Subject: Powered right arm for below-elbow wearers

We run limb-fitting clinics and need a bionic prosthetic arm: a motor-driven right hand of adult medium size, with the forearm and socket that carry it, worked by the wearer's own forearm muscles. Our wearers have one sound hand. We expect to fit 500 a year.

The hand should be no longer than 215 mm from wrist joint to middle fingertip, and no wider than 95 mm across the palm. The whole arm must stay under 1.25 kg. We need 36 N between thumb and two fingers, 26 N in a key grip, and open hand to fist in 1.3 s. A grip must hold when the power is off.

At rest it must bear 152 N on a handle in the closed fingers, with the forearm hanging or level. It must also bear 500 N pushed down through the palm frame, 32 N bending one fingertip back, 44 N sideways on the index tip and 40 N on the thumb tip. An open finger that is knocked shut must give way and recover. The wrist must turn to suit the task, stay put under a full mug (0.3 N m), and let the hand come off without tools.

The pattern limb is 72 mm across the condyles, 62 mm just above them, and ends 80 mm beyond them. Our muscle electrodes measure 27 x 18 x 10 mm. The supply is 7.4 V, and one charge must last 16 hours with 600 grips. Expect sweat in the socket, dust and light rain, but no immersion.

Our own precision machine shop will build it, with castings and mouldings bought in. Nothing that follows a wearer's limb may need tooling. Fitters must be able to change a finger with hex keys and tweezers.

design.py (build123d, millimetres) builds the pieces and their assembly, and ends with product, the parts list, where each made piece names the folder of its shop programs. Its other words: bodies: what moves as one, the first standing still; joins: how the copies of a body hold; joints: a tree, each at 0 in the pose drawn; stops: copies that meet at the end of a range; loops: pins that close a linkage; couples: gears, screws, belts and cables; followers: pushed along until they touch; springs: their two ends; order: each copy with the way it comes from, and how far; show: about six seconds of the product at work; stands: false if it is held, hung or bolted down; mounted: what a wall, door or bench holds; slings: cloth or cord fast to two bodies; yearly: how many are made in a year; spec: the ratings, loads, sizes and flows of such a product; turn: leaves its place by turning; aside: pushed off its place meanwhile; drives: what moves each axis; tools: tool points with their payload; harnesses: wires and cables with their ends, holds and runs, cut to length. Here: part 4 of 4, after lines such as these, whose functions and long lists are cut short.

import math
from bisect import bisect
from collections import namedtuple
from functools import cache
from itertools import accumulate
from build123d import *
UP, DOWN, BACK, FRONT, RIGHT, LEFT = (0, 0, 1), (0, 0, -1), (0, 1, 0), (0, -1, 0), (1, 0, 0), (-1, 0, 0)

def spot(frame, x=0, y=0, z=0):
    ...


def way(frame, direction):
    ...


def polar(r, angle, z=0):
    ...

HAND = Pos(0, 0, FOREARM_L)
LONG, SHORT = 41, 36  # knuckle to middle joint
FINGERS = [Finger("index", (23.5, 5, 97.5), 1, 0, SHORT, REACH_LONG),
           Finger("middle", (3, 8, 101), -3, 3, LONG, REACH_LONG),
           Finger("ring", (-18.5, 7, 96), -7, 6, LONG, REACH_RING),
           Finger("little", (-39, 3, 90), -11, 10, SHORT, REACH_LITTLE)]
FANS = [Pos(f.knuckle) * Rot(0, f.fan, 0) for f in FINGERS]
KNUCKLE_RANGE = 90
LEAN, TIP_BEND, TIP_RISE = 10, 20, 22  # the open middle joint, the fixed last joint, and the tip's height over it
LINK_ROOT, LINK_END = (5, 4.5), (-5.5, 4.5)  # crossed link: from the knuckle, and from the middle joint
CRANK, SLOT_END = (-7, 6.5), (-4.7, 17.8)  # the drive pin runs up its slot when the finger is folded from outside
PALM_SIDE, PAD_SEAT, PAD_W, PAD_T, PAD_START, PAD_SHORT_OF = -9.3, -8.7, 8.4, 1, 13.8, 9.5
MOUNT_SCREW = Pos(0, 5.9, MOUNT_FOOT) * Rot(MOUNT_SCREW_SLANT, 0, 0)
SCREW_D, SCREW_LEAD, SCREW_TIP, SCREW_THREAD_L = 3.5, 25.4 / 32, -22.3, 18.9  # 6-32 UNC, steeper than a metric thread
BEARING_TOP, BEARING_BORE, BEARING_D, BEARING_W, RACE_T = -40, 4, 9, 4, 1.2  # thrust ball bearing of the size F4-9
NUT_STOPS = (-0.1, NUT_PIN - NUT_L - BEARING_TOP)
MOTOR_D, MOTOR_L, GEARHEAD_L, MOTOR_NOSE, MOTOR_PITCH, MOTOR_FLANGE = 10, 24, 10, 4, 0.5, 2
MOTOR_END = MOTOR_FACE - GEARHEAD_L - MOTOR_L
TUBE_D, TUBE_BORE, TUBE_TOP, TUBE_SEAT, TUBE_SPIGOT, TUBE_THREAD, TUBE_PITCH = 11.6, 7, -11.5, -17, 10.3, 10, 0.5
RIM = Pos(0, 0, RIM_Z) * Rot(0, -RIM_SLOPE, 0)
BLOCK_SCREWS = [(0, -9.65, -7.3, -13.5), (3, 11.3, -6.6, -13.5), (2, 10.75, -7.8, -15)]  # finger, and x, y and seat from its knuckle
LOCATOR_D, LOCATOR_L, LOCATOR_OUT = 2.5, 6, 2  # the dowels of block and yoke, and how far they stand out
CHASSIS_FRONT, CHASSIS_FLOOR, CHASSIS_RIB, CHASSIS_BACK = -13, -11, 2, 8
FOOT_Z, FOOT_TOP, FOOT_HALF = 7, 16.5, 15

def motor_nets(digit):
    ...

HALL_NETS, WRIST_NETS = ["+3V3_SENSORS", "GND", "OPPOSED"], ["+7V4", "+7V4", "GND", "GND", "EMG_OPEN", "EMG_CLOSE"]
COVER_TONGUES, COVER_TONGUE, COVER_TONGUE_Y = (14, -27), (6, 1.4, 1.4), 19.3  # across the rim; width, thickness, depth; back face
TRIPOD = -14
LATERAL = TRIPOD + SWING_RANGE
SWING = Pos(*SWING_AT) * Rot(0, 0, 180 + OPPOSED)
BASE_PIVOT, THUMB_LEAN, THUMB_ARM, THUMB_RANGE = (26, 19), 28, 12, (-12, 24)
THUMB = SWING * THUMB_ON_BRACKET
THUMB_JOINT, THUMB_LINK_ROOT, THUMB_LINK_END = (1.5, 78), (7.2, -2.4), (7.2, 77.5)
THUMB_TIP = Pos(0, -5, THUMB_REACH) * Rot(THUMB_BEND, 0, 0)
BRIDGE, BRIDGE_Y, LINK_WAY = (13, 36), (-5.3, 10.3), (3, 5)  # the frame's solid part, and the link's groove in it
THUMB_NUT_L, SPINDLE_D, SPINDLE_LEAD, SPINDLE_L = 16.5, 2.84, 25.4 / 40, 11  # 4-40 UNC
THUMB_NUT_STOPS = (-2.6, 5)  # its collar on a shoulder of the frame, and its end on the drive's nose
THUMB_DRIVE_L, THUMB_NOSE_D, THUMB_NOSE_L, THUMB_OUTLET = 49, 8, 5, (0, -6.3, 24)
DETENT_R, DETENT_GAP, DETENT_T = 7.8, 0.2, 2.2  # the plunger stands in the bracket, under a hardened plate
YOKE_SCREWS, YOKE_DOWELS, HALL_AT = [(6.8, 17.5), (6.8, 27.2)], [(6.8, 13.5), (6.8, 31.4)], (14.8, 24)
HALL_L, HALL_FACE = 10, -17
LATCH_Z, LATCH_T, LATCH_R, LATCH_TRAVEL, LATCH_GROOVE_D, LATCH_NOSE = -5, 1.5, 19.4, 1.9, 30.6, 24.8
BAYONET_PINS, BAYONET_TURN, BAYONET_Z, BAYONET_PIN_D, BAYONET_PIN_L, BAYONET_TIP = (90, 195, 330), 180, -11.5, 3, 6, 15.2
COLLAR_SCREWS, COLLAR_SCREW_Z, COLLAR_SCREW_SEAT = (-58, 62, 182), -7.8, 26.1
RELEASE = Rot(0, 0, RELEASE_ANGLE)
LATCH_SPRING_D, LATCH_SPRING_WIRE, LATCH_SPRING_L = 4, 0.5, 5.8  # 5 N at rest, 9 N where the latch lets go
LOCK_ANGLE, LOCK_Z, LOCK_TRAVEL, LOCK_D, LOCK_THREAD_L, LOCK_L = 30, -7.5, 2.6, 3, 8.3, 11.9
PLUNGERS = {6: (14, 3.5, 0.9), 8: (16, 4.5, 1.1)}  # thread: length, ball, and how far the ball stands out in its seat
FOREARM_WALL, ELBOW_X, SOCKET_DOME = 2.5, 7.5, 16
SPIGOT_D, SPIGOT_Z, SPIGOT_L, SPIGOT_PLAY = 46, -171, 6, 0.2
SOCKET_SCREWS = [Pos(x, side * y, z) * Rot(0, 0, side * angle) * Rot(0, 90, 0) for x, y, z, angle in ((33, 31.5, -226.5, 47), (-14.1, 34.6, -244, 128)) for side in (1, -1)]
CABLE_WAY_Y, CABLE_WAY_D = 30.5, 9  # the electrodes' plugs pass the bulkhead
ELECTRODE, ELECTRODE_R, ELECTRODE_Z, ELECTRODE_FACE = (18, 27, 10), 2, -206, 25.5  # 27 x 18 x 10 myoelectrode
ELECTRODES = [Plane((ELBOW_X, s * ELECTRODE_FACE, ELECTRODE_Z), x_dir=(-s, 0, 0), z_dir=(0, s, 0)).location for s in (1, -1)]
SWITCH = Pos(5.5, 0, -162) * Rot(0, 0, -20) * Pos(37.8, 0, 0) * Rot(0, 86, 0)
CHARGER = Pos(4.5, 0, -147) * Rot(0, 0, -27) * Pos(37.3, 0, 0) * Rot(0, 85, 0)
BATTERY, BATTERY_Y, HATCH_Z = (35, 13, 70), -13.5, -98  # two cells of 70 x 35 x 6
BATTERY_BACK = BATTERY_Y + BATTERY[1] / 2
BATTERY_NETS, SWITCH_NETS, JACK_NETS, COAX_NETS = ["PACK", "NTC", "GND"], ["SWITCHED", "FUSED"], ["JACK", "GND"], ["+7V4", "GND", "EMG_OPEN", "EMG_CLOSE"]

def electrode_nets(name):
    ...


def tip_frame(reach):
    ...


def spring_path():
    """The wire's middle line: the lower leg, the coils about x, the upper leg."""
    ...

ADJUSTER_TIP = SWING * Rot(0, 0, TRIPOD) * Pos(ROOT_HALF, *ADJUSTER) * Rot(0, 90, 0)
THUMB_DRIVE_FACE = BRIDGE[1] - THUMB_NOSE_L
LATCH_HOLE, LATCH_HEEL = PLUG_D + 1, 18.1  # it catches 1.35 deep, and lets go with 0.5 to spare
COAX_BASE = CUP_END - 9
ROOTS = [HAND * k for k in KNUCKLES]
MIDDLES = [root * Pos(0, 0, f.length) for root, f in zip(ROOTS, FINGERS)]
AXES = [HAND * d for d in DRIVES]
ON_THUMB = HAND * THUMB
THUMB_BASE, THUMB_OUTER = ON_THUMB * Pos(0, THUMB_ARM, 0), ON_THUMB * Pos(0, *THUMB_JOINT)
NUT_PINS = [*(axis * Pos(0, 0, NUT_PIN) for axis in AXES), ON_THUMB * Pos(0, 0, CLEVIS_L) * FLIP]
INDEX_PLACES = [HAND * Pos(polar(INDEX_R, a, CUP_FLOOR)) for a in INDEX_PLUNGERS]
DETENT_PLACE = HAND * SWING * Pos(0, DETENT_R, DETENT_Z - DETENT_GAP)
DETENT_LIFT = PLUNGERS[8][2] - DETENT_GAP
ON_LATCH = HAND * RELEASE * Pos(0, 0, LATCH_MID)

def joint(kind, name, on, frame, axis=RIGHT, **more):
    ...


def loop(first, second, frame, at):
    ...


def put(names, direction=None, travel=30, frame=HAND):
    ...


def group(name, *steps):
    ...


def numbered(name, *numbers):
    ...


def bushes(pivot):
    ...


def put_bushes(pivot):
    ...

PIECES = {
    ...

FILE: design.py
    **{name: {"bought": size, "finish": "stainless steel"} for name, size in {
        "Forearm screw": "ISO7380 M3x6", "Collar screw": "ISO7380 M2.5x8", "Block screw": "ISO4762 M3x12", "Wrist screw": "ISO4762 M3x16",
        "Mount screw": "ISO4762 M3x10", "Yoke screw": "ISO4762 M2.5x25", "Board screw": "ISO4762 M2x5", "Cover screw": "ISO4762 M2x6", "Palm shell screw": "ISO4762 M2x6",
        "Shell screw": "ISO10642 M2x8", "Thumb adjuster": "ISO4026 M3x6", "Mount dowel": "ISO2338 2x5", "Plug pin": "ISO2338 2x6", "Drive cotter": "ISO2338 2x14",
        "Chassis dowel": "ISO2338 2.5x6", "Bayonet pin": "ISO2338 3x6", "Socket screw": "ISO7380 M4x6", "Socket washer": "ISO7089 M4"}.items()},
}

BODIES = {
    "forearm": ["Forearm shell-1"],
    "latch": ["Wrist latch-1", "Release button-1"],
    "hand": ["Chassis-1", "Grommet-1", "Knuckle block-1", "Wrist plate-1", "Wrist plug-1", "Index ring-1", "Coaxial socket-1", "Thumb yoke-1", "Swing shaft-1", "Swing stop pin-1",
             "Thumb adjuster-1", "Detent plate-1", "Hall switch-1", "Control board-1", "Back cover-1", "Programme button-1", "Cuff-1", "Palm shell-1", "Palm-1", "Gaiter-1",
             *numbered("Chassis dowel", 1, 2, 3, 4), *(c for name in ("Wrist screw", "Plug pin", "Board screw", "Block screw") for c in numbered(name, 1, 2, 3)),
             *(c for name in ("Yoke screw", "Cover screw", "Palm shell screw") for c in numbered(name, 1, 2))],
    "thumb bracket": ["Thumb bracket-1", "Thumb magnet-1", "Detent plunger-1", "Anchor pin-1", *bushes(5), *bushes(11)],
    "thumb": ["Thumb frame-1", "Thumb drive-1", "Drive cotter-1", "Drive cotter-2", "Thumb shell-1", "Shell screw-1", "Shell screw-2", "Pivot pin-5", "Pivot pin-10"],
    "thumb tip": ["Thumb tip-1", "Thumb pad-1", "Knurled pin-5", *bushes(10)],
    "thumb link": ["Thumb link-1"], "thumb nut": ["Thumb nut-1"], "thumb clevis": ["Clevis link-5", "Nut pin-5", "Nut pin clip-5", "Anchor pin-2"], "thumb screw": ["Thumb spindle-1"],
    "detent ball": ["Detent ball-1"], **{f"index ball {n}": [f"Index ball-{n}"] for n in (1, 2, 3)},
}
# Screws in tapped metal, plungers, adjuster, tube nuts, motor noses and both halves of the coaxial connector take thread lock.
# The wrist lock has a nylon patch instead, as it is turned by hand.
# The programme button is bonded at its rim, and its middle gives 0.7 under a finger
JOINS = [["Wrist collar-1", "Forearm shell-1", "glue"], ["Release button-1", "Wrist latch-1", "glue"], ["Battery cushion-1", "Battery strap-1", "glue"], ["Grommet-1", "Chassis-1", "snap"],
         *([f"Electrode holder-{n}", c, "press"] for n in (1, 2) for c in ("Inner socket-1", f"Electrode-{n}")),
         *([c, "Forearm shell-1", "press"] for name in ("Forearm insert", "Power board insert") for c in numbered(name, 1, 2, 3, 4)),
         ["Cup liner-1", "Coupling cup-1", "glue"], ["Wrist seal-1", "Coupling cup-1", "glue"], *([c, "Wrist plug-1", "press"] for c in numbered("Plug pin", 1, 2, 3)),
         *([f"Chassis dowel-{n}", "Chassis-1" if n < 3 else "Thumb yoke-1", "press"] for n in (1, 2, 3, 4)), ["Detent plate-1", "Thumb yoke-1", "glue"],
         *([c, "Coupling cup-1", "press"] for c in numbered("Bayonet pin", 1, 2, 3)), ["Hatch gasket-1", "Forearm shell-1", "glue"],
         ["Swing shaft-1", "Thumb yoke-1", "press"], ["Swing stop pin-1", "Thumb yoke-1", "press"], ["Hall switch-1", "Chassis-1", "glue"],
         ["Thumb magnet-1", "Thumb bracket-1", "glue"], *([c, "Thumb bracket-1", "press"] for c in ["Anchor pin-1", *bushes(5), *bushes(11)]),
         *([c, "Thumb frame-1", "press"] for c in [*numbered("Pivot pin", 5, 10), *numbered("Drive cotter", 1, 2)]),
         *([c, "Thumb tip-1", "press"] for c in ["Knurled pin-5", *bushes(10)]),
         ["Anchor pin-2", "Clevis link-5", "press"], ["Thumb pad-1", "Thumb tip-1", "glue"],
         ["Programme button-1", "Back cover-1", "glue"], ["Cuff-1", "Back cover-1", "press"], ["Palm-1", "Chassis-1", "snap"], ["Gaiter-1", "Palm-1", "glue"]]
JOINTS = [
    joint("hinge", "wrist turn", "forearm", HAND, UP, moves="hand", holds_by=["Index ball-1", "Index ring-1"]),
    joint("slide", "wrist release", "forearm", ON_LATCH, BACK, moves="latch", range=[0, LATCH_TRAVEL]),
    *(joint("slide", f"index ball {n}", "forearm", place, DOWN, range=[0, PLUNGERS[6][2]]) for n, place in enumerate(INDEX_PLACES, 1)),
    joint("hinge", "thumb swing", "hand", HAND * SWING * Pos(0, 0, HALL_AT[1]), UP, moves="thumb bracket", range=[TRIPOD, LATERAL], holds_by=["Detent ball-1", "Detent plate-1"]),
    joint("slide", "detent ball", "thumb bracket", DETENT_PLACE, DOWN, range=[-DETENT_LIFT, DETENT_GAP]),
    joint("hinge", "thumb base", "thumb bracket", THUMB_BASE, moves="thumb", range=THUMB_RANGE),
    joint("hinge", "thumb outer joint", "thumb", THUMB_OUTER, moves="thumb tip"),
    joint("hinge", "thumb link", "thumb bracket", ON_THUMB * Pos(0, *THUMB_LINK_ROOT)),
    joint("slide", "thumb nut", "thumb", ON_THUMB * Pos(0, 0, BRIDGE[0]), UP, range=THUMB_NUT_STOPS),
    joint("hinge", "thumb clevis", "thumb nut", NUT_PINS[4]),
    joint("hinge", "thumb screw", "thumb", ON_THUMB * Pos(0, 0, THUMB_DRIVE_FACE), UP),
]
LOOPS = [loop("thumb link", "thumb tip", ON_THUMB, THUMB_LINK_END), loop("thumb clevis", "thumb bracket", ON_THUMB, (0, 0))]
COUPLES = [{"follows": "thumb screw", "drive": "thumb nut", "ratio": -360 / SPINDLE_LEAD, "between": ["Thumb spindle-1", "Thumb nut-1"]}]
MOTORS = [{"joint": "thumb base", "by": ["Thumb drive-1", "Thumb spindle-1"], "rated": 0.8, "peak": 3.6, "speed": 35, "brake": True}]
SPRINGS = [{"copy": "Latch spring-1", "from": ["latch", spot(ON_LATCH, 0, LATCH_HEEL)], "to": ["forearm", spot(ON_LATCH, 0, LATCH_HEEL + LATCH_SPRING_L)]}]
# The thumb bears the key grip of 26 N. A handle of 152 N lies across the four first segments.
TOOLS = [{"on": "Thumb pad-1", "at": spot(THUMB_OUTER * THUMB_TIP, 0, -6, -9), "payload_kg": 2.65}]
STOPS = [{"joint": "thumb swing", "at": TRIPOD, "between": ["Thumb bracket-1", "Thumb adjuster-1"]},
         {"joint": "thumb swing", "at": LATERAL, "between": ["Thumb bracket-1", "Swing stop pin-1"]},
         {"joint": "wrist release", "at": 0, "between": ["Wrist latch-1", "Retaining ring-1"]},
         {"joint": "wrist release", "at": LATCH_TRAVEL, "between": ["Release button-1", "Coupling cup-1"]},
         *({"joint": "thumb nut", "at": at, "between": ["Thumb nut-1", c]} for at, c in zip(THUMB_NUT_STOPS, ("Thumb frame-1", "Thumb drive-1")))]
FINGER_STEPS, BLOCK_STEPS, FITTING_STEPS = [], [], []
DISTALS = ["Long distal-1", "Long distal-2", "Ring distal-1", "Little distal-1"]

for n, (f, root, middle, axis, outer) in enumerate(zip(FINGERS, ROOTS, MIDDLES, AXES, DISTALS), 1):
    first, pad, bar = (f"{'Long' if f.length == LONG else 'Short'} {piece}-{(n + 1) // 2}" for piece in ("proximal", "finger pad", "link"))
    mount, clevis, nut, lead, tube = (f"{piece}-{n}" for piece in ("Knuckle mount", "Clevis link", "Finger nut", "Lead screw", "Drive tube"))
    BODIES["hand"] += [mount, tube, *bushes(n), *(f"{piece}-{n}" for piece in ("Mount screw", "Mount dowel", "Link root pin", "Tube nut", "Thrust bearing", "Bearing spacer", "Gearmotor"))]
    BODIES |= {f"{f.name} proximal": [first, pad, *numbered("Pivot pin", n, n + 5), f"Return spring-{n}", f"Spring arbor-{n}"],
               f"{f.name} distal": [outer, f"Tip pad-{n}", f"Knurled pin-{n}", *bushes(n + 5)],
               f"{f.name} link": [bar], f"{f.name} nut": [nut], f"{f.name} clevis": [clevis, f"Nut pin-{n}", f"Nut pin clip-{n}", f"Drive pin-{n}"],
               f"{f.name} screw": [lead, f"Thrust race-{n}", f"Gearmotor shaft-{n}"]}
    JOINS += [*([c, mount, "press"] for c in [f"Mount dowel-{n}", f"Link root pin-{n}", *bushes(n)]), *([c, first, "press"] for c in numbered("Pivot pin", n, n + 5)),
              *([c, outer, "press"] for c in [f"Knurled pin-{n}", *bushes(n + 5)]), [pad, first, "glue"], [f"Tip pad-{n}", outer, "glue"],
              [f"Drive pin-{n}", clevis, "press"]]
    JOINTS += [joint("hinge", f"{f.name} knuckle", "hand", root, moves=f"{f.name} proximal", range=[0, KNUCKLE_RANGE]),
               joint("hinge", f"{f.name} middle joint", f"{f.name} proximal", middle, moves=f"{f.name} distal"),
               joint("hinge", f"{f.name} link", "hand", root * Pos(0, *LINK_ROOT)),
               joint("slide", f"{f.name} nut", "hand", axis * Pos(0, 0, TUBE_TOP), DOWN, range=NUT_STOPS),
               joint("hinge", f"{f.name} clevis", f"{f.name} nut", NUT_PINS[n - 1]),
               joint("hinge", f"{f.name} screw", "hand", axis * Pos(0, 0, BEARING_TOP), UP)]
    LOOPS += [loop(f"{f.name} link", f"{f.name} distal", middle, LINK_END), loop(f"{f.name} clevis", f"{f.name} proximal", root, CRANK)]
    COUPLES.append({"follows": f"{f.name} screw", "drive": f"{f.name} nut", "ratio": 360 / SCREW_LEAD, "between": [lead, nut]})
    MOTORS.append({"joint": f"{f.name} knuckle", "by": [f"Gearmotor-{n}", f"Gearmotor shaft-{n}"], "rated": 0.4, "peak": 1.8, "speed": 79, "brake": True})
    TOOLS.append({"on": pad, "at": spot(root, 0, PAD_SEAT - PAD_T, (PAD_START + f.length - PAD_SHORT_OF) / 2), "payload_kg": 3.9})
    SPRINGS.append({"copy": f"Return spring-{n}", "from": [f"{f.name} proximal", spot(middle, *spring_path()[0] @ 0)], "to": [f"{f.name} distal", spot(middle, *spring_path()[-1] @ 1)]})
    STOPS += [{"joint": f"{f.name} nut", "at": at, "between": [nut, c]} for at, c in zip(NUT_STOPS, (tube, f"Thrust bearing-{n}"))]
    FINGER_STEPS += [
        group(f"{f.name} spring", put(f"Return spring-{n}"), put(f"Spring arbor-{n}", RIGHT, 8, middle)),
        group(f"{f.name} tip", put(outer), *put_bushes(n + 5), put(f"Tip pad-{n}", FRONT, 12, middle * tip_frame(f.reach)),
              put(f"@{f.name} spring", DOWN, 20, middle * Rot(LEAN, 0, 0)), put(bar, DOWN, 20, middle * Rot(-LEAN, 0, 0)), put(f"Knurled pin-{n}", RIGHT, 12, middle)),
        group(f"{f.name} mount", put(mount), *put_bushes(n), put(f"Mount dowel-{n}", DOWN, 5, root)),
        group(f"{f.name} finger", put(first), {"put": [f"@{f.name} tip"], "path": [way(root, move) for move in ((0, -4, 0), (0, 0, 45))]},
              put(f"Pivot pin-{n + 5}", RIGHT, 20, root), put(f"@{f.name} mount", DOWN, 20, root), put(f"Pivot pin-{n}", RIGHT, 20, root),
              put(f"Link root pin-{n}", RIGHT, 15, root), put(clevis, DOWN, 15, root), put(f"Drive pin-{n}", RIGHT, 20, root), put(pad, FRONT, 5, root)),
        group(f"{f.name} spindle", put(lead), put(f"Thrust race-{n}, Thrust bearing-{n}", UP, 26, root)),
        group(f"{f.name} drive", put(tube), put(nut, DOWN, 55, root), put(f"@{f.name} spindle", DOWN, 35, root), put(f"Bearing spacer-{n}", DOWN, 10, root),
              put(f"Gearmotor-{n}, Gearmotor shaft-{n}", DOWN, 10, root))]
    BLOCK_STEPS += [put(f"@{f.name} drive", DOWN, 35, root), put(f"Tube nut-{n}", UP, 26, root)]
    FITTING_STEPS += [put(f"@{f.name} finger", UP, 30, root), put(f"Mount screw-{n}", DOWN, 30, root * MOUNT_SCREW), put(f"Nut pin-{n}", RIGHT, 6, root),
                      put(f"Nut pin clip-{n}", FRONT, 10, root)]

THUMB_STEPS = [
    group("bracket", put("Thumb bracket-1"), *put_bushes(5), put("Pivot bush-21", DOWN, 6), put("Pivot bush-22", UP, 6), put("Thumb magnet-1", FRONT, 5, SWING)),
    group("yoke", put("Thumb yoke-1"), put("Chassis dowel-3, Chassis dowel-4", BACK, 6), put("Detent plate-1", RIGHT, 25), put("@bracket", BACK, 25, SWING),
          put("Swing shaft-1", UP), put("Swing stop pin-1", UP), put("Detent plunger-1, Detent ball-1", DOWN, 20), put("Thumb adjuster-1", UP, 10, ADJUSTER_TIP)),
    group("thumb rod", put("Thumb nut-1"), put("Clevis link-5", DOWN, 10, THUMB), put("Nut pin-5", RIGHT, 8, THUMB), put("Nut pin clip-5", BACK, 8, THUMB)),
    group("tip of thumb", put("Thumb tip-1"), *put_bushes(10), put("Thumb pad-1", FRONT, 15, THUMB * THUMB_TIP), put("Thumb link-1", DOWN, 12, THUMB), put("Knurled pin-5", RIGHT, 15, THUMB)),
    group("thumb body", put("Thumb frame-1"), put("@thumb rod", UP, 90, THUMB), put("Thumb drive-1, Thumb spindle-1", UP, 70, THUMB), put("Drive cotter-1, Drive cotter-2", RIGHT, 17, THUMB),
          put("Thumb shell-1", UP, 65, THUMB), put("Shell screw-1", RIGHT, 12, THUMB), put("Shell screw-2", LEFT, 12, THUMB),
          {"put": ["@tip of thumb"], "path": [way(THUMB, move) for move in ((0, 0, 9), (0, 0.6, 0), (0, 0, 85))]}, put("Pivot pin-10", RIGHT, 25, THUMB)),
    group("thumb unit", put("@yoke"), put("@thumb body", UP, 25, THUMB), put("Anchor pin-1", LEFT, 15, THUMB), put("Anchor pin-2", LEFT, 15, THUMB), put("Pivot pin-5", RIGHT, 20, THUMB))]
HAND_STEPS = [
    group("knuckles", put("Knuckle block-1"), *BLOCK_STEPS),
    group("palm frame", put("Chassis-1"), put("Chassis dowel-1, Chassis dowel-2", UP, 6, RIM), put("Hall switch-1, Grommet-1", FRONT, 15), put("@thumb unit", FRONT),
          put("Yoke screw-1, Yoke screw-2", FRONT, 40)),
    group("plug", put("Wrist plug-1"), put("Plug pin-1, Plug pin-2, Plug pin-3", DOWN, 6), put("Coaxial socket-1", DOWN), put("Wrist plate-1", UP, 12)),
    group("cover", put("Back cover-1"), put("Programme button-1", BACK, 20)),
    group("whole hand", put("@knuckles"), {"put": ["@palm frame"], "path": [way(RIM, (0, 0, -LOCATOR_OUT - 0.1)), (0, -45, 0)]},
          *(put(f"Block screw-{n}", UP, 30, FANS[k]) for n, (k, *_) in enumerate(BLOCK_SCREWS, 1)),
          put("@plug", DOWN), put("Wrist screw-1, Wrist screw-2, Wrist screw-3", DOWN, 40),
          put("Control board-1", BACK), put("Board screw-1, Board screw-2, Board screw-3", BACK), *FITTING_STEPS,
          {"put": ["Palm shell-1"], "path": [(0, -17, 0), (-90, 0, 0)]}, put("Palm shell screw-1, Palm shell screw-2", FRONT, 20),
          {"put": ["Palm-1"], "path": [(0, -4, 0), way(SWING, (0, 12, 0)), way(THUMB, (0, 0, 130))]}, put("Gaiter-1", UP, 130, THUMB),
          {"put": ["@cover"], "path": [(0, 0, -COVER_TONGUE[2] - 0.1), (0, 30, 0)]}, put("Cover screw-1, Cover screw-2", BACK), put("Cuff-1", BACK))]
FOREARM_STEPS = [
    group("cup", put("Coupling cup-1"), put("Coaxial plug-1", DOWN, 40), put("Wrist seal-1, Index ring-1", UP, 25), put("Cup liner-1", UP, 20),
          *(put(f"Bayonet pin-{n}", polar(1, a), 8) for n, a in enumerate(BAYONET_PINS, 1)),
          *(put(f"Index plunger-{n}, Index ball-{n}", DOWN, 20) for n in (1, 2, 3))),
    group("release", put("Wrist latch-1"), put("Release button-1", FRONT, 6, RELEASE), put("Latch spring-1", BACK, 6, RELEASE)),
    group("wrist unit", put("Wrist collar-1"), put("@cup", UP, 40), put("@release", UP, 12), put("Retaining ring-1", UP, 15),
          *(put(f"Collar screw-{n}", polar(1, a), 12) for n, a in enumerate(COLLAR_SCREWS, 1)), put("Wrist lock-1", polar(1, LOCK_ANGLE), 15)),
    group("socket", put("Inner socket-1"), *(put(f"{piece}-{n}", UP, 15, e) for n, e in enumerate(ELECTRODES, 1) for piece in ("Electrode holder", "Electrode"))),
    group("strap", put("Battery strap-1"), put("Battery cushion-1", FRONT, 5)),
    put("Forearm shell-1"), *(put(", ".join(numbered(name, 1, 2, 3, 4)), BACK, 50) for name in ("Forearm insert", "Power board insert")), put("@wrist unit", UP, 40),
    put("Charge socket-1", UP, 25, CHARGER), put("Charge socket nut-1", DOWN, 20, CHARGER), put("Power switch-1", UP, 25, SWITCH), put("Switch nut-1", DOWN, 20, SWITCH),
    put("@socket", DOWN, 120), *(put(f"Socket {piece}-{n}", side, 10, s) for n, s in enumerate(SOCKET_SCREWS, 1) for piece, side in (("nut", DOWN), ("washer", UP), ("screw", UP))),
    put("Battery-1", BACK, 60), put("@strap", BACK, 50), put("Forearm screw-3, Forearm screw-4", BACK, 50),
    put("Power board-1", BACK, 50), put(", ".join(numbered("Board screw", 4, 5, 6, 7)), BACK, 50),
    put("Hatch gasket-1", BACK), put("Battery hatch-1", BACK), put("Forearm screw-1, Forearm screw-2", BACK, 10)]


def end(on, by, frame, at, out, **more):
    return {"on": on, "by": by, "at": spot(frame, *at), "out": way(frame, out), "row": way(frame, more.pop("row", RIGHT)), **more}


def led(*points):
    return [spot(HAND, *p) for p in points]


def to_board(name, unit, socket, run, nets, wires, holds=None, threaded=False, **plug):
    """A unit's own leads, crimped into a plug for the control board; threaded: its housing goes on once they have passed their hole."""
    return {"name": name, "after": "Board screw-3", "ends": {"unit": unit, "board": {"board": "Control board-1", "ref": socket, "keyed": "by length and a numbered sleeve", "fitted_in_place": threaded, **plug}},
            "holds": holds or {}, "runs": [["unit", *run, "board"]],
            "wires": [[net, f"unit.{pin}", f"board.{pin}", *wire] for pin, (net, wire) in enumerate(zip(nets, wires), 1)]}


def to_power_board(name, unit, socket, run, nets, wires, **plug):
    """Each unit of the forearm has a plug of its own under the hatch."""
    return {"name": name, "after": "Board screw-7", "ends": {"unit": unit, "board": {"board": "Power board-1", "ref": socket, **plug}}, "runs": [["unit", *run, "board"]],
            "wires": [[net, f"unit.{pin}", f"board.{pin}", *wire] for pin, (net, wire) in enumerate(zip(nets, wires), 1)]}


# PACK: the battery, 7.4 V and 6 A behind its own protection board, to J1 of the power board and its 5 A fuse.
# FUSED: on to the power switch at J2, which is the stop. The charger U1 feeds it with 0.3 A, and watches the pack's thermistor.
# JACK: 10 V from the adapter to J4, through a 1 A fuse and a diode to the charger.
# +7V4: from the switch through J3 and the coaxial wrist plug to J7 of the control board; 1.4 A while the hand closes; the controller keeps a grip to 4.6 A in all.
# VBAT: behind the control board's 5 A fuse; it feeds the bridges U11 to U15 and the vibration motor.
# A motor takes 0.9 A when all five grip, and 1.25 A for the last 0.2 s of a tripod, pinch or key grip.
# +3V3: from U2 for the controller, which naps between its readings of the electrodes. At rest the whole arm takes 5 mA.
# +3V3_SENSORS: through Q2, 60 mA for the encoders and the Hall switch, only while a digit moves; the locked screws keep the counts true.
# +3V3_RADIO: through Q3, 10 mA, only while the hand is being set up.
# A day of 16 h with 600 grips takes 0.65 Ah, half of the battery.
# Index, middle, ring, little and thumb motor with their encoders: U11 to U15, six leads each to J1 to J5.
# Thumb position: the Hall switch, three leads to J6; it sees 20 mT from the opposed thumb, and under 2 from the lateral.
# Electrodes: a cable each to J5 and J6 of the power board, behind a 0.1 A fuse; their signals pass the wrist to J7.5 and J7.6.
MOTOR_WIRES = [*((f"AWG28 silicone {colour}", 1.25) for colour in ("red", "black")), *((f"AWG30 silicone {colour}", 0.01) for colour in ("orange", "brown", "yellow", "white"))]
WRIST_WIRES = [*[("AWG24 silicone red", 2.3)] * 2, *[("AWG24 silicone black", 2.3)] * 2, ("AWG28 silicone yellow", 0.01), ("AWG28 silicone white", 0.01)]
FINGER_LEADS = (23, 18, 23, 30)
RED, BLACK, ORANGE = ((f"AWG22 silicone {colour}", 4.6) for colour in ("red", "black", "orange"))
HARNESSES = [
    *(to_board(f"{f.name.title()} motor", end(f"Gearmotor-{n}", "lead", axis, (0, MOTOR_D / 2, MOTOR_END + 1.5), BACK, pitch=0.8), f"J{n}", [length],
               motor_nets(f.name.upper()), MOTOR_WIRES) for n, (f, axis, length) in enumerate(zip(FINGERS, AXES, FINGER_LEADS), 1)),
    to_board("Thumb motor", end("Thumb drive-1", "lead", ON_THUMB * Pos(0, 0, THUMB_DRIVE_FACE), THUMB_OUTLET, DOWN, pitch=0.6), "J5",
             [34, "thumb", 66, *led((18, -33, 44), (15, -22, 44), (14.3, -12, 41), (14.3, 0, 40), (14.3, 9, 41))], motor_nets("THUMB"), MOTOR_WIRES,
             {"thumb": {"tie": "Thumb frame-1", "at": spot(ON_THUMB, 0, BRIDGE_Y[0] - 1.3, 21.5), "along": way(THUMB, (0, -0.2, -1))}}, threaded=True),
    to_board("Thumb position", end("Hall switch-1", "lead", HAND, (HALL_AT[0], CHASSIS_FRONT + HALL_L, HALL_AT[1]), BACK, pitch=0.8), "J6",
             [52, *led((14.4, 7, 20), (18, 14.5, 28), (24, 14.5, 39))], HALL_NETS, MOTOR_WIRES[2:5], threaded=True),
    to_board("Wrist", end("Coaxial socket-1", "lead", HAND, (0, 0, FOOT_Z), UP, pitch=1.2), "J7", [50, *led((0, 2, 16), (-1, 11, 25), (-2, 14, 37))], WRIST_NETS, WRIST_WIRES, threaded=True, amps=3),
    to_power_board("Battery", end("Battery-1", "lead", HAND, (12, BATTERY_BACK - 2, HATCH_Z + BATTERY[2] / 2), UP, pitch=2, row=LEFT), "J1", [40, *led((12, -1.5, -50))],
                   BATTERY_NETS, [RED, ("AWG24 silicone white", 0.01), BLACK]),
    to_power_board("Switch", end("Power switch-1", "solder", HAND * SWITCH, (0, 0, -20), DOWN, pitch=5, after="Power switch-1"), "J2", [55, *led((5, 4, -158))],
                   SWITCH_NETS, [ORANGE, RED], fitted_in_place=True),
    to_power_board("Coaxial plug", end("Coaxial plug-1", "solder", HAND, (0, 0, COAX_BASE), DOWN, pitch=3, row=LEFT, after="Collar screw-3"), "J3", [32],
                   COAX_NETS, [ORANGE, BLACK, ("AWG24 silicone yellow", 0.01), ("AWG24 silicone white", 0.01)]),
    to_power_board("Charger", end("Charge socket-1", "solder", HAND * CHARGER, (0, -1.3, -17), DOWN, pitch=2.6, row=FRONT, after="Charge socket-1"), "J4", [38],
                   JACK_NETS, [("AWG24 silicone red", 0.3), ("AWG24 silicone black", 0.3)], fitted_in_place=True),
    *(to_power_board(f"{name.title()} electrode", end(f"Electrode-{n}", "lead", HAND * e, (0, ELECTRODE[1] / 2, ELECTRODE[2] - 2), BACK, pitch=1), f"J{n + 4}",
                     [88, *led((ELBOW_X, side * CABLE_WAY_Y, SPIGOT_Z), (-4 * n, side * 14, -148))], [], [], keyed="by a coloured sleeve")
      | {"cables": [{"kind": "3x0.05 cable", "d": 1.8, "from": "unit", "to": "board",
                     "cores": [[net, pin, pin, colour, 0.01] for net, pin, colour in zip(electrode_nets(name), "123", ("red", "black", "white"))]}]}
      for n, (name, e, side) in enumerate(zip(("OPEN", "CLOSE"), ELECTRODES, (1, -1)), 1)),
]

product = {
    "name": "Myoelectric prosthetic hand on a below-elbow socket",
    "yearly": 500,
    "pieces": PIECES,
    "bodies": BODIES,
    "joins": JOINS,
    "joints": JOINTS,
    "loops": LOOPS,
    "couples": COUPLES,
    "drives": MOTORS,
    "springs": SPRINGS,
    "harnesses": HARNESSES,
    "followers": [{"joint": "detent ball", "between": ["Detent ball-1", "Detent plate-1"], "toward": -1},
                  *({"joint": f"index ball {n}", "between": [f"Index ball-{n}", "Index ring-1"], "toward": -1} for n in (1, 2, 3))],
    "stops": STOPS,
    "slings": [["Gaiter-1", "hand", "thumb"]],  # a rubber bellows, bonded to the palm and stretched over the thumb's bead, that folds with it
    "tools": TOOLS,
    "order": [*FINGER_STEPS, *THUMB_STEPS, *HAND_STEPS, *FOREARM_STEPS,
              put("@whole hand", UP) | {"turn": {"at": spot(HAND), "axis": UP, "angle": BAYONET_TURN}, "aside": {c: way(RELEASE, (0, LATCH_TRAVEL, 0)) for c in BODIES["latch"]}}],
    "show": [{"move": {"thumb swing": TRIPOD}, "seconds": 0.4},
             {"move": {"index knuckle": 35.5, "middle knuckle": 37.3, "ring knuckle": 85, "little knuckle": 85, "thumb base": 7}, "seconds": 1.1},
             {"move": {**{f"{f.name} knuckle": 0 for f in FINGERS}, "thumb base": THUMB_RANGE[0], "wrist turn": -45}, "seconds": 1.1},
             {"move": {"thumb swing": LATERAL}, "seconds": 0.7},
             {"move": {**{f"{f.name} knuckle": 80 for f in FINGERS}, "index knuckle": 55, "thumb base": 18.2}, "seconds": 1.1},
             {"move": {**{f"{f.name} knuckle": 0 for f in FINGERS}, "thumb base": 0, "wrist turn": 0}, "seconds": 1.1},
             {"move": {"thumb swing": 0}, "seconds": 0.6}],
    "stands": False,
    "mounted": ["Inner socket-1"],  # it hangs on the wearer's limb by its ears, above the condyles
    "spec": {"grams": 1000, "volts": 7.4,  # a hand of 550 g, and an estimate of 450 g for the forearm
             "loads": [{"on": "Chassis-1", "newtons": 500, "way": DOWN}, {"on": "Knuckle block-1", "newtons": 152, "way": UP},
                       {"on": "Long distal-2", "newtons": 32, "way": BACK}, {"on": "Long distal-1", "newtons": 44, "way": LEFT},
                       {"on": "Thumb tip-1", "newtons": 40, "way": way(THUMB, BACK)}]},
}
